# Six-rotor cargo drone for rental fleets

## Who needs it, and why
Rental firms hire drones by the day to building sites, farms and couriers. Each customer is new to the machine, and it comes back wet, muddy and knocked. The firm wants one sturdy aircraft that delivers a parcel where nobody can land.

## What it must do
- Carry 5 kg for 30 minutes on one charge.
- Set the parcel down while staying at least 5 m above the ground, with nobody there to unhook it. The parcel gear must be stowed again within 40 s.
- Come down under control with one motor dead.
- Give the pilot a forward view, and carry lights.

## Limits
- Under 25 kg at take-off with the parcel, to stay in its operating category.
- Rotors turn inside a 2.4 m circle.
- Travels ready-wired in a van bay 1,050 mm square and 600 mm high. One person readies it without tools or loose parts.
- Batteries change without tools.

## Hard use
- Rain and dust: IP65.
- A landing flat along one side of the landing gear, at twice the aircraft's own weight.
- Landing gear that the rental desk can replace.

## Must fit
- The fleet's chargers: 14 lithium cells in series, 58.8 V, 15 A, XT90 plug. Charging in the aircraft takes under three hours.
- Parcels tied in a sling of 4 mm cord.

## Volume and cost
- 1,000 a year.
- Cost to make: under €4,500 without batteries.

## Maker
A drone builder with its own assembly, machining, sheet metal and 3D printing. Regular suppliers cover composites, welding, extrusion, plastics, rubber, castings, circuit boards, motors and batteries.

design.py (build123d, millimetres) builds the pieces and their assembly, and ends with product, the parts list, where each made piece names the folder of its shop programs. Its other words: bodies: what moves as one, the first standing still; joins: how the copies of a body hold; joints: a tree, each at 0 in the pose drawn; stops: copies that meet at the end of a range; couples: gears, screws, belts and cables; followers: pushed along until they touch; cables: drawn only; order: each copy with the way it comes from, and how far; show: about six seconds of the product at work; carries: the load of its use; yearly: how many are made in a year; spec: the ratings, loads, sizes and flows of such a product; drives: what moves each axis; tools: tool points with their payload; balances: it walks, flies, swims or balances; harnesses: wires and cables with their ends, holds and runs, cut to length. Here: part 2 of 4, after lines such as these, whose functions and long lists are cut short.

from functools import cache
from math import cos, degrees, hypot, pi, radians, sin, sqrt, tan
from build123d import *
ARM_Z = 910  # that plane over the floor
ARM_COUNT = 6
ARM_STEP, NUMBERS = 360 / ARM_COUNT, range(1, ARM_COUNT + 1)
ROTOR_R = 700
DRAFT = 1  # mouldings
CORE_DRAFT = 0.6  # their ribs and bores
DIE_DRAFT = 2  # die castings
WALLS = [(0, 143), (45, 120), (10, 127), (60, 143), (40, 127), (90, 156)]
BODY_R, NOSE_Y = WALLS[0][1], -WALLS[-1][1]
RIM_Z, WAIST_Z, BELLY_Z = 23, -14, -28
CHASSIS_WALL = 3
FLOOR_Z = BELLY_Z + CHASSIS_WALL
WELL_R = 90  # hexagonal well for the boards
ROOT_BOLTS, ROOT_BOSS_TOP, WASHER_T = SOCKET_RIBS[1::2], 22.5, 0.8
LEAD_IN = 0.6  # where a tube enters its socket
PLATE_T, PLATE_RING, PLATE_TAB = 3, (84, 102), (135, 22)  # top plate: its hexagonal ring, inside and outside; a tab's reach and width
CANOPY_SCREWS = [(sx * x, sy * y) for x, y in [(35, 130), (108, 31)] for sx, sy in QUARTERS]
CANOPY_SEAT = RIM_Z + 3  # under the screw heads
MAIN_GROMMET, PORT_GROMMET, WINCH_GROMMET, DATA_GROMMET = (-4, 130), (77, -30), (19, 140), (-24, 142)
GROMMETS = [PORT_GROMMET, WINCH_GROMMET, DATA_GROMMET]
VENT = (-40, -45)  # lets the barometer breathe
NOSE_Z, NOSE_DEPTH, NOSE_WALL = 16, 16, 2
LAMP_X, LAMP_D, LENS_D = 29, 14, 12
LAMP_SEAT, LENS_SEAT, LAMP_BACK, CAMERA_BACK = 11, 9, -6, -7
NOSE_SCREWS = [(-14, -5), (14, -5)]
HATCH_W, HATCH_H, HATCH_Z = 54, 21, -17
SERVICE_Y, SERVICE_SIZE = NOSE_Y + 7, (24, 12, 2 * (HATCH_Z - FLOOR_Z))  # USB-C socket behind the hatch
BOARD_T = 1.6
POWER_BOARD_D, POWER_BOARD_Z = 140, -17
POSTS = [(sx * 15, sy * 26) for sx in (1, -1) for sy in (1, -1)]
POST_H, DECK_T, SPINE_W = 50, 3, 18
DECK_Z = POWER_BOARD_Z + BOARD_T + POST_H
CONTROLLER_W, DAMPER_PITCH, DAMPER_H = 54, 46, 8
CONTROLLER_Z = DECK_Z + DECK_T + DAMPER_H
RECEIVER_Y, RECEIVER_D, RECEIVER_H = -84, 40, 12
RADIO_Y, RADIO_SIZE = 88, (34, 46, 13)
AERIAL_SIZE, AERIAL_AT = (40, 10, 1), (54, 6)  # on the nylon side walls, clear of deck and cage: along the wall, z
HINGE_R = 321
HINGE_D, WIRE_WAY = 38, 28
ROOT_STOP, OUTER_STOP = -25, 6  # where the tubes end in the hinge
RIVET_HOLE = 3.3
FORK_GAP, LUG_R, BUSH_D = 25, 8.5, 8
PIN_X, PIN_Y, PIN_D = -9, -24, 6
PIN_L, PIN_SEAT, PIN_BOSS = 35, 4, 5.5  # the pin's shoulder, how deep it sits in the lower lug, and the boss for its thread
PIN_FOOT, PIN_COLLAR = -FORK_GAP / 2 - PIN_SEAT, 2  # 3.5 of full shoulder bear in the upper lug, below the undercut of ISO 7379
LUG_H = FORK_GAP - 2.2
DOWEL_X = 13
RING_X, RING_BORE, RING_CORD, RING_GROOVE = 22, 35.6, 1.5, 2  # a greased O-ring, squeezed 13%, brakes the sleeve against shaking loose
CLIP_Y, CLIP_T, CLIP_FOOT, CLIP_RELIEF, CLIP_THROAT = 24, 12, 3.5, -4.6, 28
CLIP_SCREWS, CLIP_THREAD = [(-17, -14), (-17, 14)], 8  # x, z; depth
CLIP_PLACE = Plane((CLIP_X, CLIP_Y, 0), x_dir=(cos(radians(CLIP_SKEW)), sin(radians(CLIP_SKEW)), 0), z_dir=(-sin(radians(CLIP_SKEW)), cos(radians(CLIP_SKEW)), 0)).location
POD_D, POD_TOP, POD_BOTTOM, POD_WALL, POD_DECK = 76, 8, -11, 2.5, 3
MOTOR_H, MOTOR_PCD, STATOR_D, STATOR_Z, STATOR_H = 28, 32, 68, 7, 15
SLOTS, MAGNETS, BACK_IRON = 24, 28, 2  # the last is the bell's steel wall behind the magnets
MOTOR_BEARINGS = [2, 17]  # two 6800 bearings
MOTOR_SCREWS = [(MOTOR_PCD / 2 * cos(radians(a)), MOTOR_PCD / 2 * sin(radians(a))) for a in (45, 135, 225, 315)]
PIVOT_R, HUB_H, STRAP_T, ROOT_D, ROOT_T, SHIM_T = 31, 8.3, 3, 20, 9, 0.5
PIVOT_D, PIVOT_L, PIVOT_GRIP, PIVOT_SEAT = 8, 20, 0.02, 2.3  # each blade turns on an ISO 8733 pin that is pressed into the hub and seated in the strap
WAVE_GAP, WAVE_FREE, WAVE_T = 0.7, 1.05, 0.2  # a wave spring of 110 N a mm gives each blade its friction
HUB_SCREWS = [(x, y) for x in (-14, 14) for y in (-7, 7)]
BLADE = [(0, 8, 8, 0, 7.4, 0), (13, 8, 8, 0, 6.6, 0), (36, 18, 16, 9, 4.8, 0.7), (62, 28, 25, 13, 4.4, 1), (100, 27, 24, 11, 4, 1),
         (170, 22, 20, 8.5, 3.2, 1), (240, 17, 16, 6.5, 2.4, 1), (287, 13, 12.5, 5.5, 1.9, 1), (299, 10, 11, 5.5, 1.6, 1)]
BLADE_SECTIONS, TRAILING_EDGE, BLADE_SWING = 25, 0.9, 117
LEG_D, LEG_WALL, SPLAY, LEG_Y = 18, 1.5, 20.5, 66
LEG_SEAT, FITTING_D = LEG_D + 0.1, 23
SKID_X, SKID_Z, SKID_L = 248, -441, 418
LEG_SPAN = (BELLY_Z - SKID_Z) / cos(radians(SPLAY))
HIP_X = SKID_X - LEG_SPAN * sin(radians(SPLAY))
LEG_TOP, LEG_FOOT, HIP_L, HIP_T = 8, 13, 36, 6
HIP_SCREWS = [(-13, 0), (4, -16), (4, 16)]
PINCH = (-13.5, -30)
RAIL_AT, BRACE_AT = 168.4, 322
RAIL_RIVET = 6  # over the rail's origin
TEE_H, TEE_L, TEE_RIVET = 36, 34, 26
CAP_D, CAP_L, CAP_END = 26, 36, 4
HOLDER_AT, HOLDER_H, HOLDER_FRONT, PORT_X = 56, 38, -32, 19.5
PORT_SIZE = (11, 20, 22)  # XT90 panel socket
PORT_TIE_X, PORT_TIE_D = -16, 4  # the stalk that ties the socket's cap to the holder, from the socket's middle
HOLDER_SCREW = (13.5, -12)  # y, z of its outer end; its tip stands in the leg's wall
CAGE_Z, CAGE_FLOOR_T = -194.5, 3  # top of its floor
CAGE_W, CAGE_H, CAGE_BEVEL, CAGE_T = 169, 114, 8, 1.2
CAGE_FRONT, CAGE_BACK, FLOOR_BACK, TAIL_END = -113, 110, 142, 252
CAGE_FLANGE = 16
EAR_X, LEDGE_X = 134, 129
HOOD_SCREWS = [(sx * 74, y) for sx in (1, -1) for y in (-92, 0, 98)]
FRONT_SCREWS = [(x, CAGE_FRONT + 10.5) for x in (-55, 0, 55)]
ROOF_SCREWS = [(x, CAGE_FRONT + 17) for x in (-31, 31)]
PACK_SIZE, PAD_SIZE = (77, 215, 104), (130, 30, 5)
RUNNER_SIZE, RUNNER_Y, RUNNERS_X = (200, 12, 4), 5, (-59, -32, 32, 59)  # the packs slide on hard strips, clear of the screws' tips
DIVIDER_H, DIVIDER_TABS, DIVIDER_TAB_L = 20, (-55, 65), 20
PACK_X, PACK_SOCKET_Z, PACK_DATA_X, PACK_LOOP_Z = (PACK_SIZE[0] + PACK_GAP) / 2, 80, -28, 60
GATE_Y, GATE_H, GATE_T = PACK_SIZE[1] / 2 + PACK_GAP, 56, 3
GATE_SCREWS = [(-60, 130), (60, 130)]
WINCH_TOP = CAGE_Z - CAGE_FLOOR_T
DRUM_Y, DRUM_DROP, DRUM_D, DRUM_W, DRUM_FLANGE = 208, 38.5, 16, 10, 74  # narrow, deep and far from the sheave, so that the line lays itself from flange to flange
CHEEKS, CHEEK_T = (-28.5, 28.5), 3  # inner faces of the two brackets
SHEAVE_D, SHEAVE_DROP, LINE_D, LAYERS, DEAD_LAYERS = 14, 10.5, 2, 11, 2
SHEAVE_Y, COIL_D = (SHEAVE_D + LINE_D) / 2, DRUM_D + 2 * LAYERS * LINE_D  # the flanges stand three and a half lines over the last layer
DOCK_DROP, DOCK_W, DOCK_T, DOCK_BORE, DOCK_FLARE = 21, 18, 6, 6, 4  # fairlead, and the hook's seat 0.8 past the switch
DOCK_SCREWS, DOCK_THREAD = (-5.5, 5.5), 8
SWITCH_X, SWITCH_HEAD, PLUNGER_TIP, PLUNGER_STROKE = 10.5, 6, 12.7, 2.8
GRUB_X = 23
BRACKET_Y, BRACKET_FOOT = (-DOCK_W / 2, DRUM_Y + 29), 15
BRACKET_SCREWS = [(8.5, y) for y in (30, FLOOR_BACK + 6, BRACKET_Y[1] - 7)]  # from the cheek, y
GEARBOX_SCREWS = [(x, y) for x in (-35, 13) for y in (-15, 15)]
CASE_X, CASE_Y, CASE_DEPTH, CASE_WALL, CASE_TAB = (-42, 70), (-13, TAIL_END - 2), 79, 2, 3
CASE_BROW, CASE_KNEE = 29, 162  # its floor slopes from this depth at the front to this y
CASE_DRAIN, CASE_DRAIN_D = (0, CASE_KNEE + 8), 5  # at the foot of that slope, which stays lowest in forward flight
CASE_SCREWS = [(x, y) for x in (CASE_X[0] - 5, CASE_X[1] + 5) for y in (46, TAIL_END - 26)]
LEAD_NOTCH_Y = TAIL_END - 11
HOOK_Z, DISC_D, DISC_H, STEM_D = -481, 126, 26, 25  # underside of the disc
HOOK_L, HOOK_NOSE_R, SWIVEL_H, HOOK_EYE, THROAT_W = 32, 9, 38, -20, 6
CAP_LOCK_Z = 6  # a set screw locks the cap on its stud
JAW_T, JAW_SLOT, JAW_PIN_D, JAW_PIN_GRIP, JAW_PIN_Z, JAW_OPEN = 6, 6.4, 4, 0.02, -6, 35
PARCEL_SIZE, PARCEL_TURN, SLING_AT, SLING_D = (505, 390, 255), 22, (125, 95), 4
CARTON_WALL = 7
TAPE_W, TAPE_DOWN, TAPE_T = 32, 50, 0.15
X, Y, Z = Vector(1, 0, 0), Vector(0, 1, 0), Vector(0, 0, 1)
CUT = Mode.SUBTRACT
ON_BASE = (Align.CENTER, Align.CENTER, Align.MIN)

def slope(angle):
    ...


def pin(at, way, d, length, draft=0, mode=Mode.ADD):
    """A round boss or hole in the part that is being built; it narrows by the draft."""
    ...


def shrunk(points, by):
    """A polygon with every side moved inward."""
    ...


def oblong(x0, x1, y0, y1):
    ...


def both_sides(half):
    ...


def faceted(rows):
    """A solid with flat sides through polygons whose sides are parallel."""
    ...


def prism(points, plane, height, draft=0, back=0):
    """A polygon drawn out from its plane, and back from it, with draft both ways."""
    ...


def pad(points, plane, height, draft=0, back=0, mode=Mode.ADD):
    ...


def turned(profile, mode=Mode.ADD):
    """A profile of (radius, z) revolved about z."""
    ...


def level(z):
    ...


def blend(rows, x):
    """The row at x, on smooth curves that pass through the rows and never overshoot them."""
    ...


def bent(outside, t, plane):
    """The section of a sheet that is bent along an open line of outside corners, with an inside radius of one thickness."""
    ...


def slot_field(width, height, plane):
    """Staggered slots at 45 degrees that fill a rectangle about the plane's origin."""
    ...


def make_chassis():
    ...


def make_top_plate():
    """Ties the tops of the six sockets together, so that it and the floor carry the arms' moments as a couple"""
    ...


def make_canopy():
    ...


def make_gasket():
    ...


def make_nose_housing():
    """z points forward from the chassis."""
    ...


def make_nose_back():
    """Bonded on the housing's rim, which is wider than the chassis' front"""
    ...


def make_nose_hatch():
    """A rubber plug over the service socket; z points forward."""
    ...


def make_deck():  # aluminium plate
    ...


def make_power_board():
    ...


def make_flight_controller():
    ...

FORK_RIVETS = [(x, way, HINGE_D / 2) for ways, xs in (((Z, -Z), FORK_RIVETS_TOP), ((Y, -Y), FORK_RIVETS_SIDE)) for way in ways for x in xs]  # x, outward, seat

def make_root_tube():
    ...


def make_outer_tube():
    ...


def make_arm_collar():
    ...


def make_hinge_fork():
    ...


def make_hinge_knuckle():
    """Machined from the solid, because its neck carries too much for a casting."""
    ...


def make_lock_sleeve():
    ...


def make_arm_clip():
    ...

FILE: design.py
def blade_point(x, share, side, hand):
    """A point of the section at x: share runs from the leading to the trailing edge; side is 1 above, -1 below, 0 on the mean line."""
    lead, trail, pitch, thick, foil = blend(BLADE, x)
    s = min(max(share, 0), 1)
    wing = (thick - TRAILING_EDGE / 3) * 1.3 * sqrt(s) * (1 - s) + TRAILING_EDGE / 2 * s
    shank = thick / 2 * (1 - abs(1.9 * s - 1) ** 3) ** 0.5
    u, w = lead - share * (lead + trail), foil * 0.14 * (lead + trail) * s * (1 - s) + side * (foil * wing + (1 - foil) * shank)
    return Vector(x, hand * (u * cos(radians(pitch)) - w * sin(radians(pitch))), u * sin(radians(pitch)) + w * cos(radians(pitch)))


def blade_stations():
    return [BLADE[-1][0] * k / (BLADE_SECTIONS - 1) for k in range(BLADE_SECTIONS)]


def blade_groove():
    """Cores the shank out from below"""
    return prism(oblong(6.3, 26, -1.6, 1.6), level(0.6), -ROOT_T, -2)


def blade(hand):  # glass-filled nylon
    """Blades are weighed about their eyes, and paired within 0.1% of moment."""
    sections = []
    for x in blade_stations():
        points = [blade_point(x, (k / 7) ** 2, -1 if k < 0 else 1, hand) for k in range(-7, 8)]
        sections.append(Wire([Edge.make_spline(points, parameters=list(range(15))), Edge.make_line(points[-1], points[0])]))
    with BuildPart() as wing:
        add(Solid.make_loft(sections))
        pin((0, 0, -ROOT_T / 2), Z, ROOT_D, ROOT_T)
        Hole(PIVOT_D / 2 + 0.1)
        add(blade_groove(), mode=CUT)
    return wing.part


def make_blade_ccw():
    return blade(1)


def make_blade_cw():
    return blade(-1)


# ---- Landing gear. In these pieces z runs up the leg and x outward.
LEG_L = LEG_SPAN - LEG_TOP - LEG_FOOT
UPRIGHT = Plane(Rot(0, SPLAY, 0))  # the aircraft's level, seen from a leg
LEG_HOLES = [(RAIL_AT - RAIL_RIVET, X), (BRACE_AT, X), (LEG_SPAN - TEE_RIVET, X), (LEG_SPAN - TEE_RIVET, -X)]
RAIL_X, RAIL_Z = HIP_X + RAIL_AT * sin(radians(SPLAY)), BELLY_Z - RAIL_AT * cos(radians(SPLAY))


def leg_socket_core():
    """The bore, with stock, and the slit of the pinch clamp."""
    bore = Solid.make_cone(LEG_D / 2 - 0.7, LEG_D / 2 - 0.1, HIP_L, Plane((0, 0, -LEG_TOP - 0.4), z_dir=-Z))
    hollow = Solid.make_cone(7, 6.6, 12, level(-LEG_TOP - 1)).split(UPRIGHT.offset(-3), Keep.BOTTOM)
    return bore + hollow + prism(oblong(-22, 0, -0.8, 0.8), level(-LEG_TOP - 8), -HIP_L, -DRAFT)


@cache
def leg_socket_casting():
    side = Plane(UPRIGHT.location * Plane.XZ.location)
    with BuildPart() as socket:
        pin((0, 0, -HIP_L), Z, FITTING_D + 1, HIP_L + 6)
        split(bisect_by=UPRIGHT.offset(-1), keep=Keep.BOTTOM)
        pad(oblong(-19, 14, -HIP_T, 0.8), side, 21, DRAFT, 21)
        for way in (Y, -Y):
            pin((PINCH[0], 0, PINCH[1]), way, 8.5, 7, DIE_DRAFT)
        pad(oblong(PINCH[0], -7, PINCH[1] - 4, PINCH[1] + 4), Plane.XZ, 6.5, DIE_DRAFT, 6.5)
        add(leg_socket_core(), mode=CUT)
    return socket.part


def make_leg_socket():
    with BuildPart() as socket:
        add(leg_socket_casting())
        split(bisect_by=UPRIGHT, keep=Keep.BOTTOM)
        pin((0, 0, -LEG_TOP), -Z, LEG_SEAT, HIP_L, mode=CUT)
        pin((0, 0, -HIP_L), Z, LEG_SEAT + 2 * LEAD_IN, 2 * LEAD_IN, 45, CUT)
        for x, y in HIP_SCREWS:
            pin(UPRIGHT.from_local_coords((x, y)), -UPRIGHT.z_dir, 4, HIP_T + 0.1, mode=CUT)  # M4
        pin((PINCH[0], 0, PINCH[1]), -Y, 3.4, 8, mode=CUT)
        pin((PINCH[0], 0, PINCH[1]), Y, 3, 8, mode=CUT)  # M3
    return socket.part


def make_leg():
    with BuildPart() as leg:
        turned(oblong(LEG_D / 2 - LEG_WALL, LEG_D / 2, -LEG_L, 0))
        for at, way in LEG_HOLES:
            pin((0, 0, LEG_TOP - at), way, RIVET_HOLE, LEG_D, mode=CUT)
        pin((0, 0, LEG_TOP - HOLDER_AT + HOLDER_SCREW[1]), Y, 4.2, LEG_D, mode=CUT)  # for the port holder's screw; all legs are alike
    return leg.part


def make_skid():
    with BuildPart() as skid:
        pin((0, -SKID_L / 2, 0), Y, LEG_D, SKID_L)
        pin((0, -SKID_L / 2, 0), Y, LEG_D - 2 * LEG_WALL, SKID_L, mode=CUT)
        for y in (-LEG_Y, LEG_Y):
            pin((0, y, 0), X, RIVET_HOLE, LEG_D, mode=CUT)
    return skid.part


def tee_cores():
    """The skid's bore from both ends, and the leg's."""
    bore = lambda z, way, d, length: Solid.make_cone(d / 2, d / 2 + length * slope(CORE_DRAFT), length, Plane((0, 0, z), z_dir=way))
    return [bore(0, Y, LEG_SEAT, TEE_L), bore(0, -Y, LEG_SEAT, TEE_L), bore(LEG_FOOT, Z, LEG_SEAT, TEE_H) + bore(0, Z, LEG_D - 2 * LEG_WALL, TEE_H)]


def make_tee():
    with BuildPart() as tee:
        pin((0, -TEE_L / 2, 0), Y, FITTING_D + 0.6, TEE_L)
        pin((0, 0, 0), Z, FITTING_D, TEE_H)
        for core in tee_cores():
            add(core, mode=CUT)
        pin((-FITTING_D, 0, TEE_RIVET), X, RIVET_HOLE, 2 * FITTING_D, mode=CUT)
        pin((0, 0, 0), X, RIVET_HOLE, FITTING_D, mode=CUT)
    return tee.part


def rung(up, down):
    """Two sleeves for the legs of one side, and the slotted bar between them."""
    with BuildPart() as bar:
        pad(oblong(-3.8, 3.8, -LEG_Y, LEG_Y), Plane.XY, up - 3, DRAFT, down - 3)
        with Locations((0, -LEG_Y), (0, LEG_Y)):
            for way, length in ((Z, up), (-Z, down)):
                pin((0, 0, 0), way, FITTING_D, length, CORE_DRAFT)
        with GridLocations(0, 36, 1, 3):
            pad(oblong(-1.6, 1.6, -16.5, 16.5), Plane.XY, up, -DRAFT, down, CUT)
    return bar.part


def leg_bores():
    with Locations((0, -LEG_Y), (0, LEG_Y)):
        for way in (Z, -Z):
            pin((0, 0, 0), way, LEG_SEAT, 25, -CORE_DRAFT, CUT)


@cache
def brace_moulding():
    with BuildPart() as brace:
        add(rung(11, 11))
        leg_bores()
    return brace.part


def make_brace():
    with BuildPart() as brace:
        add(brace_moulding())
        for y in (-LEG_Y, LEG_Y):
            pin((0, y, 0), X, RIVET_HOLE, FITTING_D, mode=CUT)
    return brace.part


def on_rail(x, z, y=0):
    """A point of the aircraft, in the right tray rail's coordinates."""
    return UPRIGHT.from_local_coords((x - RAIL_X, y, z - RAIL_Z))


LEDGE_T = 4


@cache
def rail_moulding():
    def across(outline, half, draft, y):
        corners = [on_rail(*p) for p in outline]
        return faceted([[p + Y * (y + s * (half - p.Z * slope(draft))) for p in corners] for s in (1, -1)])
    ledge = [(LEDGE_X, CAGE_Z), (RAIL_X, CAGE_Z), (RAIL_X - 9, CAGE_Z + 22), (LEDGE_X, CAGE_Z + 16)]
    trap = [(LEDGE_X - 2, CAGE_Z + LEDGE_T), (RAIL_X - 10.6, CAGE_Z + LEDGE_T), (RAIL_X - 20, CAGE_Z + 30), (LEDGE_X - 2, CAGE_Z + 30)]  # holds the nut
    with BuildPart() as rail:
        for y in (-LEG_Y, LEG_Y):
            add(across(ledge, 6.8, DRAFT, y) & across(ledge, 6.8, -DRAFT, y))
            add(across(trap, 3.65, -DRAFT, y), mode=CUT)
        add(rung(18, 8))
        leg_bores()
    return rail.part


def make_tray_rail():
    with BuildPart() as rail:
        add(rail_moulding())
        for y in (-LEG_Y, LEG_Y):
            pin((0, y, RAIL_RIVET), X, RIVET_HOLE, FITTING_D, mode=CUT)
            pin(on_rail(EAR_X, CAGE_Z - 1, y), UPRIGHT.z_dir, 4.5, LEDGE_T + 2, mode=CUT)
    return rail.part


def make_skid_cap():
    r, bore = CAP_D / 2, LEG_D / 2 - 0.25
    groove = lambda z: [(r, z - 1), (r - 0.7, z), (r, z + 1)]
    with BuildPart() as cap:
        turned([(0, 0), (r - 2.5, 0), (r - 0.6, 1), (r, 3), *groove(8), *groove(14), (r, CAP_L - 10), (bore + 1.6, CAP_L), (bore, CAP_L), (bore, CAP_END), (0, CAP_END)])
    return cap.part


def holder_cores():
    """The leg's bore and the pocket before it, from above and from below"""
    bore = lambda way: Solid.make_cone(LEG_SEAT / 2, LEG_SEAT / 2 + 30 * slope(CORE_DRAFT), 30, Plane((0, 0, 0), z_dir=way))
    pocket = [(-0.5, HOLDER_FRONT + 3), (PORT_X - 8.8, HOLDER_FRONT + 3), (PORT_X - 8.8, -6), (6, -10.5), (-0.5, -12)]
    return [bore(Z), bore(-Z), prism(pocket, level(HOLDER_H / 2 - 3), -45, -CORE_DRAFT)]


def make_port_holder():
    w, deep, h = PORT_SIZE
    with BuildPart() as holder:
        pad(oblong(-3.5, PORT_X + 9, -HOLDER_H / 2, HOLDER_H / 2), Plane.XZ, -HOLDER_FRONT, DRAFT)
        pin((0, 0, -HOLDER_H / 2 - 1), Z, FITTING_D, HOLDER_H + 2)
        pin((0, 0, HOLDER_SCREW[1]), Y, 9, HOLDER_SCREW[0] + 0.5, DRAFT)
        add(holder_cores(), mode=CUT)
        pad(oblong(PORT_X - 6.6, PORT_X + 6.6, 2.5 - HOLDER_H / 2, HOLDER_H / 2 - 2.5), Plane.XZ, -HOLDER_FRONT - 3, DRAFT, mode=CUT)
        pad(oblong(PORT_X - w / 2 - 0.05, PORT_X + w / 2 + 0.05, -h / 2 - 0.05, h / 2 + 0.05), Plane.XZ, -HOLDER_FRONT, mode=CUT)
        pin((0, 0, HOLDER_SCREW[1]), Y, 4, 20, mode=CUT)  # M4
        pin((PORT_X + PORT_TIE_X, HOLDER_FRONT, 0), Y, PORT_TIE_D, 4, mode=CUT)
    return holder.part


def make_port_cap():
    """Grips the rim of the charging socket, and turns aside on a stalk in the holder; z points forward."""
    w, _, h = PORT_SIZE
    with BuildPart() as cap:
        with BuildSketch():
            RectangleRounded(w + 5, h + 6, 3)
        extrude(amount=3.6)
        with BuildSketch():
            RectangleRounded(w + 1.6, h + 2.6, 2.3)
        extrude(amount=2, mode=CUT)
        pad(oblong(PORT_TIE_X, -7, -2.5, 2.5), Plane.XY, 1.2)
        pin((PORT_TIE_X, 0, 0), Z, 8, 1.2)
        pin((PORT_TIE_X, 0, 0), -Z, PORT_TIE_D, 3)
        pin((PORT_TIE_X, 0, -3), -Z, PORT_TIE_D + 1.4, 2.5, 20)
    return cap.part


# ---- Battery cage. Heights count from the top of its floor.
def bracket_holes():
    return [(cheek + s * x, y) for cheek, s in zip(CHEEKS, (1, -1)) for x, y in BRACKET_SCREWS]


FLOOR_NUTS, FLOOR_NUT_HOLE = bracket_holes() + GATE_SCREWS, 5.4


@cache
def floor_blank():
    side = CAGE_W / 2
    ear = lambda y: [(side + 22, y - 17), (LEDGE_X - 6, y - 8), (EAR_X + 7, y - 8), (EAR_X + 7, y + 8), (LEDGE_X - 6, y + 8), (side + 22, y + 17)]
    half = [(side - CAGE_BEVEL, CAGE_FRONT), (side, CAGE_FRONT + CAGE_BEVEL), (side, -LEG_Y - 24), *ear(-LEG_Y), (side + 8, 22 - LEG_Y), (side + 8, LEG_Y - 22), *ear(LEG_Y),
            (side, LEG_Y + 24), (side, TAIL_END - CAGE_BEVEL), (side - CAGE_BEVEL, TAIL_END)]
    with BuildSketch() as blank:
        Polygon(*both_sides(half), align=None)
        fillet(blank.vertices(), 3)
        for x0, x1, y0, y1 in [(-62, -8, -92, -72), (8, 62, -92, -72), (-62, -8, -38, -14), (8, 62, -38, -14), (-66, -44, -6, 36), (-66, -44, 74, 96), (-74, -46, 148, 200)]:
            with Locations(((x0 + x1) / 2, (y0 + y1) / 2)):
                RectangleRounded(x1 - x0, y1 - y0, 5, mode=CUT)
        with Locations([(0, y) for y in DIVIDER_TABS]):
            SlotCenterToCenter(DIVIDER_TAB_L, RUNNER_SIZE[2] + 0.2, rotation=90, mode=CUT)
        with GridLocations(2 * EAR_X, 2 * LEG_Y, 2, 2):
            Circle(2.25, mode=CUT)
        with Locations(HOOD_SCREWS + FRONT_SCREWS):
            Circle(1.7, mode=CUT)
    return blank.sketch


def make_cage_floor():  # aluminium plate
    with BuildPart() as floor:
        extrude(floor_blank(), -CAGE_FLOOR_T)
        with Locations(FLOOR_NUTS):
            Hole(FLOOR_NUT_HOLE / 2)
        with Locations(CASE_SCREWS):
            Hole(1.5)  # M3
    return floor.part


HOOD_LINE = both_sides([(CAGE_W / 2 - CAGE_FLANGE, 0), (CAGE_W / 2, 0), (CAGE_W / 2, CAGE_H - CAGE_BEVEL), (CAGE_W / 2 - CAGE_BEVEL, CAGE_H)])
HOOD_FRONT = CAGE_FRONT + CAGE_BEVEL
SIDE_FIELD, ROOF_FIELD, FRONT_FIELD = (195, 88), (136, 182), (140, 87)
FIELD_Y, FIELD_Z = 5, 54
CLINCH_HOLE = 4.2
FLANGE_HOLES = [*HOOD_SCREWS, CASE_SCREWS[2]]  # the last clears the tip of a screw of the winch cover


def make_cage_hood():
    with BuildPart() as hood:
        extrude(bent(HOOD_LINE, CAGE_T, Plane.XZ.offset(-HOOD_FRONT)), CAGE_BACK - HOOD_FRONT, dir=Y)
        extrude(slot_field(*SIDE_FIELD, Plane((-CAGE_W, FIELD_Y, FIELD_Z), x_dir=Y, z_dir=X)), 2 * CAGE_W, dir=X, mode=CUT)
        extrude(slot_field(*ROOF_FIELD, Plane((0, FIELD_Y, CAGE_H), x_dir=X, z_dir=-Z)), CAGE_T, dir=-Z, mode=CUT)
        with Locations(FLANGE_HOLES):
            pin((0, 0, 0), Z, CLINCH_HOLE, CAGE_T, mode=CUT)
        with Locations(ROOF_SCREWS):
            pin((0, 0, CAGE_H), -Z, 3.4, CAGE_T, mode=CUT)
    return hood.part


FRONT_TOP = CAGE_H - CAGE_T
FRONT_LINE = [(CAGE_FLANGE, 0), (0, 0), (0, CAGE_H - CAGE_BEVEL), (CAGE_BEVEL - CAGE_T, FRONT_TOP), (24, FRONT_TOP)]  # y, z
WING_LINE = both_sides([(CAGE_W / 2 - 0.3, CAGE_BEVEL - 1.1), (CAGE_W / 2 - CAGE_BEVEL + 0.8, 0)])  # x, y
WING_Z, FRONT_TAB_W, FRONT_BROW_W = (0.3, CAGE_H - CAGE_BEVEL - 2), 132, 148
FRONT_HOLES, FRONT_HOLE_D = [(-31, 100.5), (31, 100.5), (-63, 7), (0, 7), (63, 7)], 2.5


def make_cage_front():
    with BuildPart() as front:
        extrude(bent(WING_LINE, CAGE_T, level(WING_Z[0])), WING_Z[1] - WING_Z[0], dir=Z)
        Box(FRONT_TAB_W, CAGE_H, CAGE_H, mode=CUT)
        extrude(bent(FRONT_LINE, CAGE_T, Plane.YZ), FRONT_BROW_W / 2, both=True)
        for s in (1, -1):  # reliefs beside the foot
            pad(oblong(s * FRONT_TAB_W / 2, s * (FRONT_BROW_W / 2 + 0.5), -1, CAGE_FLANGE + 1), Plane.XY, 3 * CAGE_T, mode=CUT)
        extrude(slot_field(*FRONT_FIELD, Plane((0, 0, FIELD_Z), x_dir=X, z_dir=-Y)), CAGE_T, dir=Y, mode=CUT)
        for x, z in FRONT_HOLES:
            pin((x, 0, z), Y, FRONT_HOLE_D, CAGE_T, mode=CUT)
        for (x, y), z in [(p, 0) for p in FRONT_SCREWS] + [(p, FRONT_TOP - CAGE_T) for p in ROOF_SCREWS]:
            pin((x, y - CAGE_FRONT, z), Z, CLINCH_HOLE, CAGE_T, mode=CUT)
    return front.part


GATE_LINE, GATE_W = [(0, GATE_H), (0, 0), (FLOOR_BACK - GATE_Y, 0)], 140


def make_battery_gate():
    with BuildPart() as gate:
        extrude(bent(GATE_LINE, GATE_T, Plane.YZ), GATE_W / 2, both=True)
        for x, y in GATE_SCREWS:
            pin((x, y - GATE_Y, 0), Z, 4.5, GATE_T, mode=CUT)
    return gate.part


def make_battery_pad():
    with BuildPart() as foam:
        with BuildSketch():
            RectangleRounded(*PAD_SIZE[:2], 3)
        extrude(amount=PAD_SIZE[2])
    return foam.part


RUNNER_RAMP = 40  # its rear end leads the pack in

def make_battery_runner():
    l, w, t = RUNNER_SIZE
    with BuildPart() as runner:
        pad([(-l / 2, 0), (l / 2, 0), (l / 2 - t * slope(RUNNER_RAMP), t), (-l / 2, t)], Plane.XZ, w / 2, back=w / 2)
    return runner.part


def make_pack_divider():
    """Stands between the packs, on two tabs in the cage's floor; x runs aft and y up"""
    l, _, t = RUNNER_SIZE
    front, back = RUNNER_Y - l / 2, RUNNER_Y + l / 2
    with BuildPart() as divider:
        with BuildSketch():
            Polygon((front, 0), (back, 0), (back, 6), (back - 25, DIVIDER_H), (front, DIVIDER_H), align=None)
            with Locations([(y, 0) for y in DIVIDER_TABS]):
                Rectangle(DIVIDER_TAB_L, 2 * CAGE_FLOOR_T - 0.4)
        extrude(amount=t)
    return divider.part


# ---- Winch
BRACKET_LINE = [(-CHEEK_T, -DRUM_DROP - 20.5), (-CHEEK_T, 0), (BRACKET_FOOT, 0)]
BRACKET_CORNER = [(BRACKET_Y[0] - 1, -27), (BRACKET_Y[0] - 1, -60), (114, -60)]  # cut away for the cover: y, z
WINDOW_Y, WINDOW_SIZE = DRUM_Y - 79, (76, 20, 3)  # clears the motor's can, and lightens the other cheek: length, height, corner radius
DOCK_HOLES = [(y, -DOCK_DROP - DOCK_T / 2, 3.2) for y in DOCK_SCREWS]
MOTOR_CHEEK_HOLES = [(DRUM_Y, -DRUM_DROP, 14), (SHEAVE_Y, -SHEAVE_DROP, 6.2), *DOCK_HOLES, *[(DRUM_Y + x, y - DRUM_DROP, 4.4) for x, y in GEARBOX_SCREWS]]
BEARING_CHEEK_HOLES = [(DRUM_Y, -DRUM_DROP, 10), (SHEAVE_Y, -SHEAVE_DROP, 5.1), *DOCK_HOLES]


def winch_bracket(side, holes):
    with BuildPart() as bracket:
        extrude(bent([(side * x, z) for x, z in BRACKET_LINE], CHEEK_T, Plane.XZ.offset(-BRACKET_Y[0])), BRACKET_Y[1] - BRACKET_Y[0], dir=Y)
        pad(BRACKET_CORNER, Plane.YZ, 5, back=5, mode=CUT)
        with BuildSketch(Plane.YZ), Locations((WINDOW_Y, -DRUM_DROP)):
            RectangleRounded(*WINDOW_SIZE)
        extrude(amount=CHEEK_T, both=True, mode=CUT)
        for y, z, d in holes:
            pin((0, y, z), -X * side, d, CHEEK_T, mode=CUT)
        for x, y in BRACKET_SCREWS:
            pin((side * x, y, 0), -Z, 4.5, CHEEK_T, mode=CUT)
    return bracket.part


def make_motor_bracket():
    return winch_bracket(-1, MOTOR_CHEEK_HOLES)


def make_bearing_bracket():
    return winch_bracket(1, BEARING_CHEEK_HOLES)


DRUM_HUB_D, DRUM_HUB_END, DRUM_BORE_END = 20, 28, 13
DRUM_NECK_D, DRUM_SHOULDER, DRUM_JOURNAL, JOURNAL_D = 12, CHEEKS[0] + 1.5, CHEEKS[0] - 6.5, 7.95
FLANGE_ROOT, FLANGE_RIM = 4, 2  # the flanges thicken toward the barrel, where the coil spreads them most
LINE_HOLE_D, LINE_HOLE_Z = 3, 2 - DRUM_W / 2


def make_drum():
    half = DRUM_W / 2
    with BuildPart() as drum:
        turned([(0, DRUM_JOURNAL), (JOURNAL_D / 2 - 0.5, DRUM_JOURNAL), (JOURNAL_D / 2, DRUM_JOURNAL + 0.5), (JOURNAL_D / 2, DRUM_SHOULDER), (DRUM_NECK_D / 2, DRUM_SHOULDER),
                (DRUM_NECK_D / 2, -half - FLANGE_ROOT), (DRUM_FLANGE / 2, -half - FLANGE_RIM), (DRUM_FLANGE / 2, -half),
                (DRUM_D / 2, -half), (DRUM_D / 2, half), (DRUM_FLANGE / 2, half), (DRUM_FLANGE / 2, half + FLANGE_RIM), (DRUM_HUB_D / 2, half + FLANGE_ROOT), (DRUM_HUB_D / 2, DRUM_HUB_END - 0.5),
                (DRUM_HUB_D / 2 - 0.5, DRUM_HUB_END), (4, DRUM_HUB_END), (4, DRUM_BORE_END), (0, DRUM_BORE_END)])
        pin((0, 0, GRUB_X), X, 4, DRUM_HUB_D, mode=CUT)  # M4, on the flat of the motor's shaft
        # The line's end is only doubled and tucked in here, and the first two layers hold it by friction: paid right out, a snagged line comes away.
        pin((-DRUM_D, 0, LINE_HOLE_Z), X, LINE_HOLE_D, 2 * DRUM_D, mode=CUT)
    return drum.part


SHEAVE_RIM, SHEAVE_MOUTH, SPACER_L = 19, 4, 25  # the rims run nearer to floor and dock than the line is thick
SHEAVE_W = CHEEKS[1] - CHEEKS[0] - 2 * SPACER_L - 0.4


def make_sheave():
    with BuildPart() as sheave:
        half = [(SHEAVE_D / 2, LINE_D / 2), (SHEAVE_RIM / 2, SHEAVE_MOUTH / 2), (SHEAVE_RIM / 2, SHEAVE_W / 2), (3.1, SHEAVE_W / 2)]
        turned(half + [(r, -z) for r, z in reversed(half)])
    return sheave.part


def make_hook_dock():
    """A bar between the brackets. Its flared eye leads the swinging line, and seats the hook's cone."""
    with BuildPart() as dock:
        pad(oblong(*CHEEKS, -DOCK_W / 2, DOCK_W / 2), Plane.XY, -DOCK_T)
        Hole(DOCK_BORE / 2)
        fillet(dock.edges().filter_by(GeomType.CIRCLE).sort_by(Axis.Z)[0], DOCK_FLARE)
        pin((SWITCH_X, 0, 0), -Z, 5, DOCK_T, mode=CUT)  # M5 x 0.5
        for x in CHEEKS:
            for y in DOCK_SCREWS:
                pin((x, y, -DOCK_T / 2), X * -x, 3, DOCK_THREAD, mode=CUT)  # M3
    return dock.part


def winch_tub(wall=0):
    rows = [(0, CASE_Y[0]), (0.75 * wall - CASE_BROW, CASE_Y[0]), (wall - CASE_DEPTH, CASE_KNEE - 0.85 * wall)]
    return faceted([[Vector(*p, z) for p in shrunk(oblong(*CASE_X, front, CASE_Y[1]), wall - z * slope(1.5))] for z, front in rows])


def lead_notch():
    return prism(oblong(CASE_X[1] - 4, CASE_X[1] + 2, LEAD_NOTCH_Y - 3.3, LEAD_NOTCH_Y + 3.3), Plane.XY, -5.5, 5)


def make_winch_cover():
    with BuildPart() as cover:
        add(winch_tub())
        for x, y in CASE_SCREWS:
            pad(oblong(x - 6, x + 6, y - 6, y + 6), Plane.XY, -CASE_TAB, DRAFT)
            pin((x, y, 0), -Z, 3.4, CASE_TAB, mode=CUT)
        add(winch_tub(CASE_WALL), mode=CUT)
        add(lead_notch(), mode=CUT)
        pad(oblong(-15, 15, -DOCK_W / 2 - 0.2, 15), level(-20), -20, DRAFT, mode=CUT)  # bares the dock
        pin((*CASE_DRAIN, -CASE_DEPTH), Z, CASE_DRAIN_D, CASE_WALL, -DRAFT, CUT)
    return cover.part


# ---- Hook unit. Heights count from the underside of the disc.
DISC_WALL, DISC_LIP, STUD_D, STUD_L = 3, 4, 10, 12
THROAT_TOP, JAW_SEAT = HOOK_EYE + 2, HOOK_EYE - THROAT_W / 2
JAW_HEEL = tuple(Vector(-9, -JAW_PIN_Z).rotate(Axis.Z, JAW_OPEN) + Y * JAW_PIN_Z)[:2]  # meets the slot's roof when the jaw is open
JAW_OUTLINE = [(-5, JAW_SEAT + 1.2), (-5, -14), (0, -12), (14, -10), (22, -14), (50, -14), (50, 6), (22, 6), (17, 0), (9, 0), (3, -1), (-2, -1), JAW_HEEL,
               (-11, -23), (-7, -29), (2, -28), (5, -24), (5, JAW_SEAT + 1.2)]  # y, z


def make_hook_disc():
    r = DISC_D / 2
    with BuildPart() as disc:
        pin((0, 0, 0), Z, DISC_D, DISC_H, 3)
        fillet(disc.edges().sort_by(Axis.Z)[-1], 11)
        offset(amount=-DISC_WALL, openings=disc.faces().sort_by(Axis.Z)[0])
        turned([(r - 1.8, 0), (r + 1, 0), (r + 1, DISC_LIP), (r - DISC_LIP * slope(3), DISC_LIP), (r - 0.7, 1.5)], CUT)  # the rim turns in
        pin((0, 0, 3), Z, STEM_D + 5.5, DISC_H - 4, -DRAFT)
        with PolarLocations(0, 6):
            pad(oblong(STEM_D / 2 + 1, r - 9, -0.8, 0.8), level(10), DISC_H - 12, -DRAFT)
        pin((0, 0, DISC_H - DISC_WALL), -Z, STEM_D + 0.2, DISC_H, -CORE_DRAFT, CUT)
        Hole(STUD_D / 2 + 0.25)
    return disc.part


def make_hook():
    r, seat = STEM_D / 2, DISC_H - DISC_WALL
    with BuildPart() as hook:
        turned([(0, -HOOK_L), (r, -HOOK_L), (r, seat), (STUD_D / 2, seat), (STUD_D / 2, DISC_H + STUD_L - 1), (STUD_D / 2 - 1, DISC_H + STUD_L), (0, DISC_H + STUD_L)])  # M10 stud
        fillet(hook.edges().sort_by(Axis.Z)[0], HOOK_NOSE_R)
        with BuildSketch(Plane.YZ):
            SlotCenterPoint((0, -HOOK_L), (0, THROAT_TOP), THROAT_W)
        extrude(amount=STEM_D, both=True, mode=CUT)
        pad(oblong(-JAW_SLOT / 2, JAW_SLOT / 2, -STEM_D, STEM_D), Plane.XY, -HOOK_L - 1, mode=CUT)
        pin((-STEM_D, 0, JAW_PIN_Z), X, JAW_PIN_D - JAW_PIN_GRIP, 2 * STEM_D, mode=CUT)
    return hook.part


def make_hook_jaw():
    """Shuts the hook's throat for as long as the sling pulls on its hollow seat, under the pin.
    When the parcel stands and the pull falls under 1 N, the tail drops and the throat strips the sling off"""
    with BuildPart() as jaw:
        with BuildSketch():
            with BuildLine():
                Polyline(*JAW_OUTLINE)
                ThreePointArc(JAW_OUTLINE[-1], (0, JAW_SEAT), JAW_OUTLINE[0])
            make_face()
            fillet(vertices().group_by(Axis.X)[-1], 5)
            with Locations((0, JAW_PIN_Z)):
                Circle(JAW_PIN_D / 2 + 0.05, mode=CUT)
        extrude(amount=JAW_T)
    return jaw.part


SWIVEL_D, KNOT_Z, KNOT_D = 23, 24, 11


def make_swivel_cap():
    with BuildPart() as cap:
        turned([(STUD_D / 2, 0), (SWIVEL_D / 2, 0), (SWIVEL_D / 2, SWIVEL_H - 7), (4, SWIVEL_H), (1.5, SWIVEL_H), (1.5, KNOT_Z), (4.25, KNOT_Z), (4.25, STUD_L + 3), (STUD_D / 2, STUD_L + 3)])  # M10
        pin((0, -SWIVEL_D, KNOT_Z), Y, KNOT_D, 2 * SWIVEL_D, mode=CUT)  # the line's stopper knot turns in here
        pin((0, 0, CAP_LOCK_Z), Y, 4, SWIVEL_D, mode=CUT)  # M4
    return cap.part


# ---- Bought units
def make_motor_base():
    with BuildPart() as base:
        low, high = MOTOR_BEARINGS
        turned([(9.5, 0), (35, 0), (35, 2), (20, 2), (20, 6), (15, 6), (15, STATOR_Z), (13, STATOR_Z), (13, high + 5), (9.5, high + 5), (9.5, high), (8.5, high), (8.5, low + 5), (9.5, low + 5)])
        with Locations(MOTOR_SCREWS):
            pin((0, 0, 0), Z, 4, 6, mode=CUT)
        with PolarLocations(27, 5, 60, 300):
            Hole(5)
    return base.part


def make_motor_stator():
    with BuildPart() as stator:
        with BuildSketch(level(STATOR_Z)):
            Circle(STATOR_D / 2)
            Circle(STATOR_D / 2 - 1.2, mode=CUT)
            with PolarLocations(STATOR_D / 2, SLOTS, 180 / SLOTS):
                Rectangle(4, 1.8, mode=CUT)
            with PolarLocations(27.5, SLOTS):
                Rectangle(11.6, 2.6)
            Circle(22.5)
            Circle(13, mode=CUT)
            with PolarLocations(17, 8):
                Circle(2.5, mode=CUT)
        extrude(amount=STATOR_H)
    return stator.part


def make_motor_winding():
    with BuildPart() as winding:
        with PolarLocations(0, SLOTS):
            pad([(23, -2.7), (32.3, -3.8), (32.3, 3.8), (23, 2.7)], level(STATOR_Z - 2), STATOR_H + 4)
            pad(oblong(22, 33, -1.3, 1.3), level(STATOR_Z), STATOR_H, mode=CUT)
        turned(oblong(24, 26, STATOR_Z - 3, STATOR_Z - 1.5))  # links between the coils
    return winding.part


def make_motor_bell():
    r = POD_D / 2
    groove = lambda z: [(r, z - 0.4), (r - 0.5, z), (r, z + 0.4)]
    with BuildPart() as bell:
        turned([(r - BACK_IRON, 1.2), (r, 1.2), *groove(21), *groove(24), (r, MOTOR_H - 1), (r - 1, MOTOR_H), (5, MOTOR_H), (5, 22.5), (20, 22.5), (22, 25.5), (r - BACK_IRON, 25.5)])
        with Locations(HUB_SCREWS):
            Hole(1.5)
    return bell.part


def make_motor_magnets():
    with BuildPart() as magnets:
        with BuildSketch(level(STATOR_Z)):
            Circle(POD_D / 2 - BACK_IRON)
            Circle(STATOR_D / 2 + 0.4, mode=CUT)
            with PolarLocations(STATOR_D / 2, MAGNETS):
                Rectangle(4.2, 1.2, mode=CUT)
        extrude(amount=STATOR_H)
    return magnets.part


def make_motor_shaft():
    with BuildPart() as shaft:
        turned([(0, 0.5), (6.3, 0.5), (6.3, 1.95), (5, 1.95), (5, 22.05), (6.3, 22.05), (6.3, 22.5), (5, 22.5), (5, MOTOR_H + 2), (4.5, MOTOR_H + 2.5), (0, MOTOR_H + 2.5)])
    return shaft.part


def make_motor_bearing():
    with BuildPart() as bearing:
        turned([(5.02, 0), (6.4, 0), (6.4, 0.4), (8.3, 0.4), (8.3, 0), (9.5, 0), (9.5, 5), (8.3, 5), (8.3, 4.6), (6.4, 4.6), (6.4, 5), (5.02, 5)])
    return bearing.part


def make_winch_gearbox():
    with BuildPart() as gearbox:
        with Locations((-11, 0, -16.5)):
            Box(58, 40, 33)
        fillet(gearbox.edges().filter_by(Axis.Z), 3)
        pin((0, 0, 0), Z, 13, 1)
        Hole(4.05)
        with Locations(GEARBOX_SCREWS):
            pin((0, 0, 0), -Z, 4, 6, mode=CUT)
    return gearbox.part


def make_winch_motor():
    with BuildPart() as motor:
        for start, d, length in ((-40, 31.5, 3), (-43, 36, 57), (-100, 34, 14)):  # neck, can, encoder
            pin((start, 0, -16.5), -X, d, length)
        with Locations((-114, 0, -16.5)):
            Box(12, 17.6, 6, mode=CUT)  # JST XH socket
    return motor.part


def make_winch_shaft():
    with BuildPart() as shaft:
        pin((0, 0, -33), Z, 8, 48)
        chamfer(shaft.edges().filter_by(GeomType.CIRCLE), 0.4)
        pad(oblong(3, 5, -4, 4), level(3), 12, mode=CUT)
    return shaft.part


def make_limit_switch():
    with BuildPart() as switch:
        hexagon(7, 0, SWITCH_HEAD)
        pin((0, 0, 0), -Z, 5, 8)
        pin((0, 0, 0), -Z, 2.1, 8, mode=CUT)
    return switch.part


def make_limit_plunger():
    with BuildPart() as plunger:
        pin((0, 0, -PLUNGER_STROKE), -Z, 2, PLUNGER_TIP - PLUNGER_STROKE)
        fillet(plunger.edges().sort_by(Axis.Z)[0], 0.9)
    return plunger.part


def make_line_coil():
    return round_part(oblong(DRUM_D / 2, COIL_D / 2, -DRUM_W / 2, DRUM_W / 2))


def make_battery_pack():
    with BuildPart() as pack:
        Box(*PACK_SIZE, align=ON_BASE)
        fillet(pack.edges(), 4)
        back = Plane((0, PACK_SIZE[1] / 2, PACK_SOCKET_Z), x_dir=X, z_dir=Y)
        pad(oblong(-20, 20, -10.5, 10.5), back, 2)
        pad(oblong(-18, 18, -8.2, 8.2), back, 2, back=13.5, mode=CUT)  # SB50 socket
        pad(oblong(-18, 18, -8.2, 0), back, 2, back=13.5)  # its contacts' housing, which the plug's overlaps
        pin(back.from_local_coords((PACK_DATA_X, 0)), Y, 10, 2)  # M8 socket
        pin(back.from_local_coords((PACK_DATA_X, 0, 2)), -Y, 8.2, 9, mode=CUT)
        loop = oblong(-22, 22, PACK_SIZE[1] / 2 - 3, PACK_SIZE[1] / 2 + 22)  # to pull it out by
        add(prism(loop, level(PACK_LOOP_Z), 4) - prism(shrunk(loop, 3), level(PACK_LOOP_Z), 4))
    return pack.part


def make_charge_socket():
    w, deep, h = PORT_SIZE
    with BuildPart() as socket:
        pad(oblong(-w / 2, w / 2, -h / 2, h / 2), Plane.XY, -deep)
        with BuildSketch():
            RectangleRounded(w + 2, h + 3, 2.5)
        extrude(amount=2)
        pad(oblong(1.2 - w / 2, w / 2 - 1.2, 1 - h / 2, h / 2 - 1), level(2), -10, mode=CUT)
        for y in (-5.5, 5.5):
            pin((0, y, -8), Z, 6.4, 9)
            pin((0, y, -7), Z, 4.5, 8, mode=CUT)
    return socket.part


def make_service_socket():
    w, deep, h = SERVICE_SIZE
    with BuildPart() as socket:
        pad(oblong(-w / 2, w / 2, 0, deep), Plane.XY, h)
        with BuildSketch(Plane.XZ), Locations((0, h / 2)):
            SlotOverall(8.4, 2.6)  # USB-C
        extrude(amount=-6.5, mode=CUT)
    return socket.part


def make_aerial():
    with BuildPart() as aerial:
        Box(*AERIAL_SIZE, align=ON_BASE)
    return aerial.part


def make_camera():
    with BuildPart() as camera:
        pad(oblong(-7, 7, -7, 7), Plane.XY, CAMERA_BACK)
        turned([(0, 0), (LENS_D / 2, 0), (LENS_D / 2, 4.5), (4, 4.5), (2.5, 5.3), (0, 5.6)])
    return camera.part


def make_lamp():
    with BuildPart() as lamp:
        turned([(0, LAMP_BACK), (8.5, LAMP_BACK), (8.5, 0), (LAMP_D / 2, 0), (LAMP_D / 2, 4.4), (4, 5.2), (0, 5.5)])
    return lamp.part


def make_receiver():
    with BuildPart() as receiver:
        pin((0, 0, 0), Z, RECEIVER_D, RECEIVER_H)
        fillet(receiver.edges().sort_by(Axis.Z)[-1], 3)
        pad(oblong(-4.6, 4.6, RECEIVER_D / 2 - 4, RECEIVER_D), level(3), 4.6, mode=CUT)  # JST GH socket
    return receiver.part


def make_radio():
    w, l, h = RADIO_SIZE
    with BuildPart() as radio:
        Box(w, l, h, align=ON_BASE)
        fillet(radio.edges().filter_by(Axis.Z), 2)
        with GridLocations(4, 0, 7, 1):
            pad(oblong(-1, 1, 4 - l / 2, l / 2 - 4), level(h), -2, mode=CUT)
        for x, half in ((-7, 2.7), (7, 3.3)):
            pad(oblong(x - half, x + half, -l / 2, 3.5 - l / 2), level(3), 4.6, mode=CUT)  # JST GH sockets
    return radio.part


def make_damper():
    with BuildPart() as damper:
        turned([(0, -4), (1.5, -4), (1.5, 0), (3.5, 0), (3.5, 1.5), (3, DAMPER_H / 2), (3.5, DAMPER_H - 1.5), (3.5, DAMPER_H), (1.5, DAMPER_H), (1.5, 2.5), (0, 2.5)])
    return damper.part


def make_parcel():
    with BuildPart() as parcel:
        Box(*PARCEL_SIZE, align=ON_BASE)
        fillet(parcel.edges(), 3)
        with BuildSketch(Plane.YZ), Locations((0, PARCEL_SIZE[2] + TAPE_T)):
            Rectangle(PARCEL_SIZE[1] + 2 * TAPE_T, TAPE_DOWN, align=(Align.CENTER, Align.MAX))
            fillet(vertices().group_by(Axis.Y)[-1], 3 + TAPE_T)
        extrude(amount=TAPE_W / 2, both=True)
        with Locations((0, 0, CARTON_WALL)):
            Box(*(size - 2 * CARTON_WALL for size in PARCEL_SIZE), align=ON_BASE, mode=CUT)
    return parcel.part


def make_sling():
    """Four turns of cord round the parcel, and four legs from their crossings to a bight in the hook, with a knot on each side of it."""
    (length, width, height), (x, y) = PARCEL_SIZE, SLING_AT
    bight = [(Rot(0, 0, -PARCEL_TURN) * Pos(s * (STEM_D / 2 + 2), 0, ARM_Z + HOOK_Z + HOOK_EYE - (THROAT_W + SLING_D) / 2)).position for s in (1, -1)]
    with BuildPart() as sling:
        for s, end in zip((1, -1), bight):
            for plane, span, d, lift in ((Plane.YZ.offset(s * x), width, SLING_D, 0), (Plane.XZ.offset(s * y), length, SLING_D - 0.2, TAPE_T)):
                with BuildSketch(plane, mode=Mode.PRIVATE) as wrap, Locations((0, height / 2)):
                    RectangleRounded(span + d, height + d + 2 * lift, 3 + d / 2)
                path = wrap.sketch.wire()
                add(Solid.sweep(Face(Wire.make_circle(d / 2, Plane(path @ 0, z_dir=path % 0))), path))
            for knot in (Vector(s * x, side * y, height + SLING_D) for side in (1, -1)):
                pin(knot, end - knot, SLING_D, (end - knot).length - 1)
                add(Solid.make_sphere(SLING_D - 0.2, Plane(knot)))
            add(Solid.make_sphere(SLING_D, Plane(end)))
        pin(bight[0], bight[1] - bight[0], SLING_D, (bight[1] - bight[0]).length)
    return sling.part


# ---- Standard parts
def hexagon(across, z, height, mode=Mode.ADD):
    pad([(across / sqrt(3) * cos(k * pi / 3), across / sqrt(3) * sin(k * pi / 3)) for k in range(6)], level(z), height, mode=mode)


@cache
def cap_screw(d, length):
    head = {3: 5.5, 4: 7}[d] / 2
    with BuildPart() as screw:
        turned([(0, -length), (d / 2, -length), (d / 2, 0), (head, 0), (head, d * 0.9), (head - d * 0.1, d), (0, d)])
        hexagon({3: 2.5, 4: 3}[d], d, -d * 0.55, CUT)
    return screw.part


@cache
def button_screw(d, length):
    with BuildPart() as screw:
        turned([(0, -length), (d / 2, -length), (d / 2, 0), (d * 0.95, 0), (d * 0.95, d * 0.1), (d * 0.78, d * 0.35), (d * 0.42, d * 0.55), (0, d * 0.55)])
        hexagon({3: 2, 4: 2.5, 5: 3}[d], d * 0.55, -d * 0.35, CUT)
    return screw.part


def make_nose_screw():
    with BuildPart() as screw:
        turned([(0, -13), (0.3, -13), (1.45, -10.7), (1.45, 0), (2.75, 0), (2.75, 1.4), (1.8, 2.4), (0, 2.4)])
    return screw.part


def make_set_screw():
    with BuildPart() as screw:
        pin((0, 0, 0), -Z, 4, 6)
        hexagon(2, 0, -2, CUT)
    return screw.part


def make_thumb_screw():
    with BuildPart() as screw:
        turned([(0, -8), (2, -8), (2, 0), (4, 0), (4, 6), (8, 6), (8, 9), (7.5, 9.5), (0, 9.5)])
    return screw.part


def shoulder_screw(length):
    with BuildPart() as screw:
        turned([(0, -9.5), (2.5, -9.5), (2.5, -2.4), (1.93, -2.4), (1.93, 0), (2.98, 0), (2.98, length), (5, length), (5, length + 4), (4.5, length + 4.5), (0, length + 4.5)])
        hexagon(3, length + 4.5, -2.4, CUT)
    return screw.part


@cache
def lock_nut(d):
    across, body, height = {4: (7, 3.2, 5), 5: (8, 4.7, 6.2)}[d]
    with BuildPart() as nut:
        hexagon(across, 0, body)
        pin((0, 0, body), Z, across - 0.4, height - body, 15)
        Hole(d / 2)
    return nut.part


def make_post():
    with BuildPart() as post:
        hexagon(5.5, 0, POST_H)
        pin((0, 0, 0), -Z, 3, 6)
        pin((0, 0, POST_H), -Z, 3, 6, mode=CUT)
    return post.part


def round_part(profile):
    with BuildPart() as part:
        turned(profile)
    return part.part


def dowel(d, length, thread=0, depth=0):
    r, edge = d / 2, d / 10
    top = [(thread / 2, length), (thread / 2, length - depth)] if thread else []
    return round_part([(0, 0), (r - edge, 0), (r, edge), (r, length - edge), (r - edge, length), *top, (0, length - depth)])


def flanged_bush(bore, outside, length, flange):
    return round_part([(bore / 2 + 0.02, 1 - length), (outside / 2, 1 - length), (outside / 2, 0), (flange / 2, 0), (flange / 2, 1), (bore / 2 + 0.02, 1)])


def blind_rivet(grip):
    """As set, with the broken mandrel in it."""
    return round_part([(0, 0.4), (1, 0.4), (1, 1.3), (2.15, 1.05), (3.35, 0.45), (3.35, 0), (1.6, 0), (1.6, -grip), (2.3, -grip - 0.5), (2.3, -grip - 1.5), (1.7, -grip - 3.2), (0, -grip - 4.4)])


def make_wave_spring():
    rise = (WAVE_GAP - WAVE_T) / 2
    rims = [Edge.make_spline([(r * cos(radians(a)), r * sin(radians(a)), rise + rise * cos(radians(3 * a))) for a in range(0, 360, 10)], periodic=True) for r in (4.1, 7.1)]
    with BuildPart() as spring:
        extrude(Face.make_surface_from_curves(*rims), WAVE_T, dir=Z)
    return spring.part


def make_spring_pin():
    with BuildPart() as spring_pin:
        turned([(0.9, 0), (1.2, 0), (1.5, -0.6), (1.5, -5.4), (1.2, -6), (0.9, -6)])
        pad(oblong(-0.18, 0.18, -2, 0), Plane.XY, -6, mode=CUT)
    return spring_pin.part


def make_sleeve_ring():
    with BuildPart() as o_ring:
        Torus((RING_BORE + RING_CORD) / 2, RING_CORD / 2)
    return o_ring.part


def grommet(hole, bore, flange):
    return round_part([(bore / 2, -5), (flange / 2 - 0.8, -5), (flange / 2, -4.2), (flange / 2, -3), (hole / 2, -3), (hole / 2, 0), (hole / 2 + 0.7, 0), (hole / 2 - 0.5, 2.5), (bore / 2, 2.5)])


# ---- Places
def facing(at, way):
    """The place of a screw or round part whose z points that way."""
    return Plane(at, z_dir=way).location


AIR = Pos(0, 0, ARM_Z)
ARMS = [AIR * Rot(0, 0, ARM_STEP * k) for k in range(ARM_COUNT)]
HINGES = [arm * Pos(HINGE_R, 0) for arm in ARMS]
PODS = [arm * Pos(ROTOR_R, 0) for arm in ARMS]
MOTORS = [pod * Pos(0, 0, POD_TOP) for pod in PODS]
BELLS = [motor * Rot(0, 0, 90) for motor in MOTORS]
HUBS = [bell * Pos(0, 0, MOTOR_H) for bell in BELLS]
PIVOTS = [Rot(0, 0, a) * Pos(PIVOT_R, 0, HUB_H) for a in (0, 180)]
SIDES = [AIR * Rot(0, 0, a) * Pos(HIP_X, 0, BELLY_Z) * Rot(0, -SPLAY, 0) for a in (0, 180)]
LEGS = [side * Pos(0, y) for side in SIDES for y in (-LEG_Y, LEG_Y)]
HOLDER = LEGS[0] * Pos(0, 0, -HOLDER_AT)
PORT = HOLDER * Pos(PORT_X, HOLDER_FRONT) * Rot(90, 0, 0)
NOSE = AIR * Pos(0, NOSE_Y, NOSE_Z) * Rot(90, 0, 0)
DECK = AIR * Pos(0, 0, DECK_Z + DECK_T)
CAGE = AIR * Pos(0, 0, CAGE_Z)
WINCH = AIR * Pos(0, 0, WINCH_TOP)
DRUM = WINCH * Plane((0, DRUM_Y, -DRUM_DROP), x_dir=Y, z_dir=X).location
GEARBOX = DRUM * Pos(0, 0, CHEEKS[1] + CHEEK_T) * Rot(180, 0, 0)
HOOK = AIR * Pos(0, 0, HOOK_Z)
PARCEL = Pos(0, 0, SLING_D) * Rot(0, 0, PARCEL_TURN)
DOCK = WINCH * Pos(0, 0, -DOCK_DROP)
SWITCH = DOCK * Pos(SWITCH_X, 0)
SERVICE = AIR * Pos(0, SERVICE_Y, FLOOR_Z)
AERIALS = [AIR * Rot(0, 0, 90 - s * (90 - WALLS[2][0])) * Pos(WALLS[2][1] - CHASSIS_WALL - (RIM_Z + 0.5 - AERIAL_AT[1]) * slope(DRAFT), s * AERIAL_AT[0], AERIAL_AT[1])
           * Rot(0, DRAFT, 0) * Plane((0, 0, 0), x_dir=-Y, z_dir=-X).location for s in (1, -1)]
PACKS = [CAGE * Pos(s * PACK_X, 0, RUNNER_SIZE[2]) for s in (1, -1)]
PADS = [Pos(0, 0, FRONT_TOP - PAD_SIZE[2]), Pos(0, CAGE_FRONT + CAGE_T, FIELD_Z) * Rot(-90, 0, 0), Pos(0, GATE_Y, GATE_H - 20) * Rot(90, 0, 0)]
RUNNERS = [*[Plane((x, RUNNER_Y, 0), x_dir=Y, z_dir=Z).location for x in RUNNERS_X],
           *[Plane((s * (CAGE_W / 2 - CAGE_T), RUNNER_Y, FIELD_Z), x_dir=Y, z_dir=-X * s).location for s in (1, -1)]]
DAMPERS = [(x * DAMPER_PITCH / 2, y * DAMPER_PITCH / 2) for x in (1, -1) for y in (1, -1)]
EARS = [(s * EAR_X, s * y) for s in (1, -1) for y in (-LEG_Y, LEG_Y)]
front_wall = lambda z: NOSE_Y + (RIM_Z - z) * slope(DRAFT)


def each(frames, places, piece):
    return [frame * place * piece for frame in frames for place in places]


if __name__ == "__main__":
    HERE, DOWN = [Pos()], Rot(180, 0, 0)
    insert = round_part(oblong(1.5, 2, -6, 0))
    clinch_nut = round_part([(1.5, -0.9), (2.1, -0.9), (2.1, 0), (3.15, 0), (3.15, 1.5), (1.5, 1.5)])
    floor_nut = round_part([(2, -0.9), (2.7, -0.9), (2.7, 0), (3.95, 0), (3.95, 2), (2, 2)])
    bonded_seal, set_screw = round_part(oblong(2, 4.5, 0, WASHER_T)), make_set_screw()
    assembly = Compound(children=[
        AIR * make_chassis(),  # Chassis-1
        AIR * make_canopy(),  # Canopy-1
        AIR * Pos(0, 0, RIM_Z) * make_gasket(),  # Gasket-1
        *each([AIR], [Pos(*p, RIM_Z) for p in CANOPY_SCREWS] + [Pos(*p, POWER_BOARD_Z) for p in POSTS], insert),  # Insert
        *each([AIR], [Pos(*p, CANOPY_SEAT) for p in CANOPY_SCREWS], cap_screw(3, 8)),  # Canopy screw
        AIR * Pos(*MAIN_GROMMET, FLOOR_Z) * grommet(20, 15, 25),  # Main grommet-1
        *each([AIR], [Pos(*p, FLOOR_Z) for p in GROMMETS], grommet(12, 8, 16)),  # Grommet
        AIR * Pos(*VENT, FLOOR_Z) * round_part(oblong(0, 6.35, 0, 0.3)),  # Vent-1
        NOSE * make_nose_housing(),  # Nose housing-1
        NOSE * make_nose_back(),  # Nose back-1
        NOSE * Pos(0, 0, LENS_SEAT) * make_camera(),  # Camera-1
        *each([NOSE], [Pos(x, 0, LAMP_SEAT) for x in (-LAMP_X, LAMP_X)], make_lamp()),  # Lamp
        *each([AIR], [facing((x, front_wall(NOSE_Z + z) + CHASSIS_WALL + 0.05, NOSE_Z + z), Y) for x, z in NOSE_SCREWS], make_nose_screw()),  # Nose screw
        AIR * Pos(0, front_wall(HATCH_Z), HATCH_Z) * Rot(90 + DRAFT, 0, 0) * make_nose_hatch(),  # Nose hatch-1
        AIR * Pos(0, 0, POWER_BOARD_Z) * make_power_board(),  # Power board-1
        *each([AIR], [Pos(*p, POWER_BOARD_Z + BOARD_T) for p in POSTS], make_post()),  # Post
        AIR * Pos(0, 0, DECK_Z) * make_deck(),  # Deck-1
        *each([DECK], [Pos(*p) for p in POSTS], button_screw(3, 8)),  # Deck screw
        *each([DECK], [Pos(*p) for p in DAMPERS], make_damper()),  # Damper
        AIR * Pos(0, 0, CONTROLLER_Z) * make_flight_controller(),  # Flight controller-1
        *each([AIR], [Pos(*p, CONTROLLER_Z + BOARD_T) for p in DAMPERS], button_screw(3, 6)),  # Controller screw
        DECK * Pos(0, RECEIVER_Y) * make_receiver(),  # Satellite receiver-1
        DECK * Pos(0, RADIO_Y) * make_radio(),  # Radio-1
        *each(AERIALS, HERE, make_aerial()),  # Aerial
        SERVICE * make_service_socket(),  # Service socket-1
        *each(ARMS, [Pos(WELL_R, 0)], make_root_tube()),  # Root tube
        *each(ARMS, [Pos(r, 0, BELLY_Z - WASHER_T) for r in ROOT_BOLTS], bonded_seal),  # Root seal

        *each(ARMS, [Pos(r, 0, BELLY_Z - WASHER_T) * DOWN for r in ROOT_BOLTS], cap_screw(4, 60)),  # Root bolt
        AIR * Pos(0, 0, ROOT_BOSS_TOP) * make_top_plate(),  # Top plate-1
        *each(ARMS, [Pos(r, 0, ROOT_BOSS_TOP + PLATE_T) for r in ROOT_BOLTS], lock_nut(4)),  # Root nut
        *each(ARMS, [facing((BODY_R - 0.9, 0, 0), X)], make_arm_collar()),  # Arm collar
        *each(HINGES, HERE, make_hinge_fork()),  # Hinge fork
        *each(HINGES, [facing(X * x + way * seat, way) for x, way, seat in FORK_RIVETS], blind_rivet(4.6)),  # Fork rivet
        *each(HINGES, [CLIP_PLACE], make_arm_clip()),  # Arm clip
        *each(HINGES, [facing((x, CLIP_Y + CLIP_FOOT, z), Y) for x, z in CLIP_SCREWS], button_screw(3, 10)),  # Clip screw
        *each(HINGES, [Pos(PIN_X, PIN_Y, PIN_FOOT)], shoulder_screw(PIN_L)),  # Hinge pin
        *each(HINGES, HERE, make_hinge_knuckle()),  # Hinge knuckle
        *each(HINGES, [facing((PIN_X, PIN_Y, s * LUG_H / 2), Z * s) for s in (1, -1)], flanged_bush(PIN_D, BUSH_D, 8, 12)),  # Hinge bush
        *each(HINGES, [facing((DOWEL_X, 0.3 - HINGE_D / 2, 0), -Y)], make_spring_pin()),  # Spring pin
        *each(HINGES, [facing((RING_X, 0, 0), X)], make_sleeve_ring()),  # Sleeve ring
        *each(HINGES, [facing((0, 0, 0), X)], make_lock_sleeve()),  # Lock sleeve
        *each(HINGES, [Pos(OUTER_STOP, 0)], make_outer_tube()),  # Outer tube
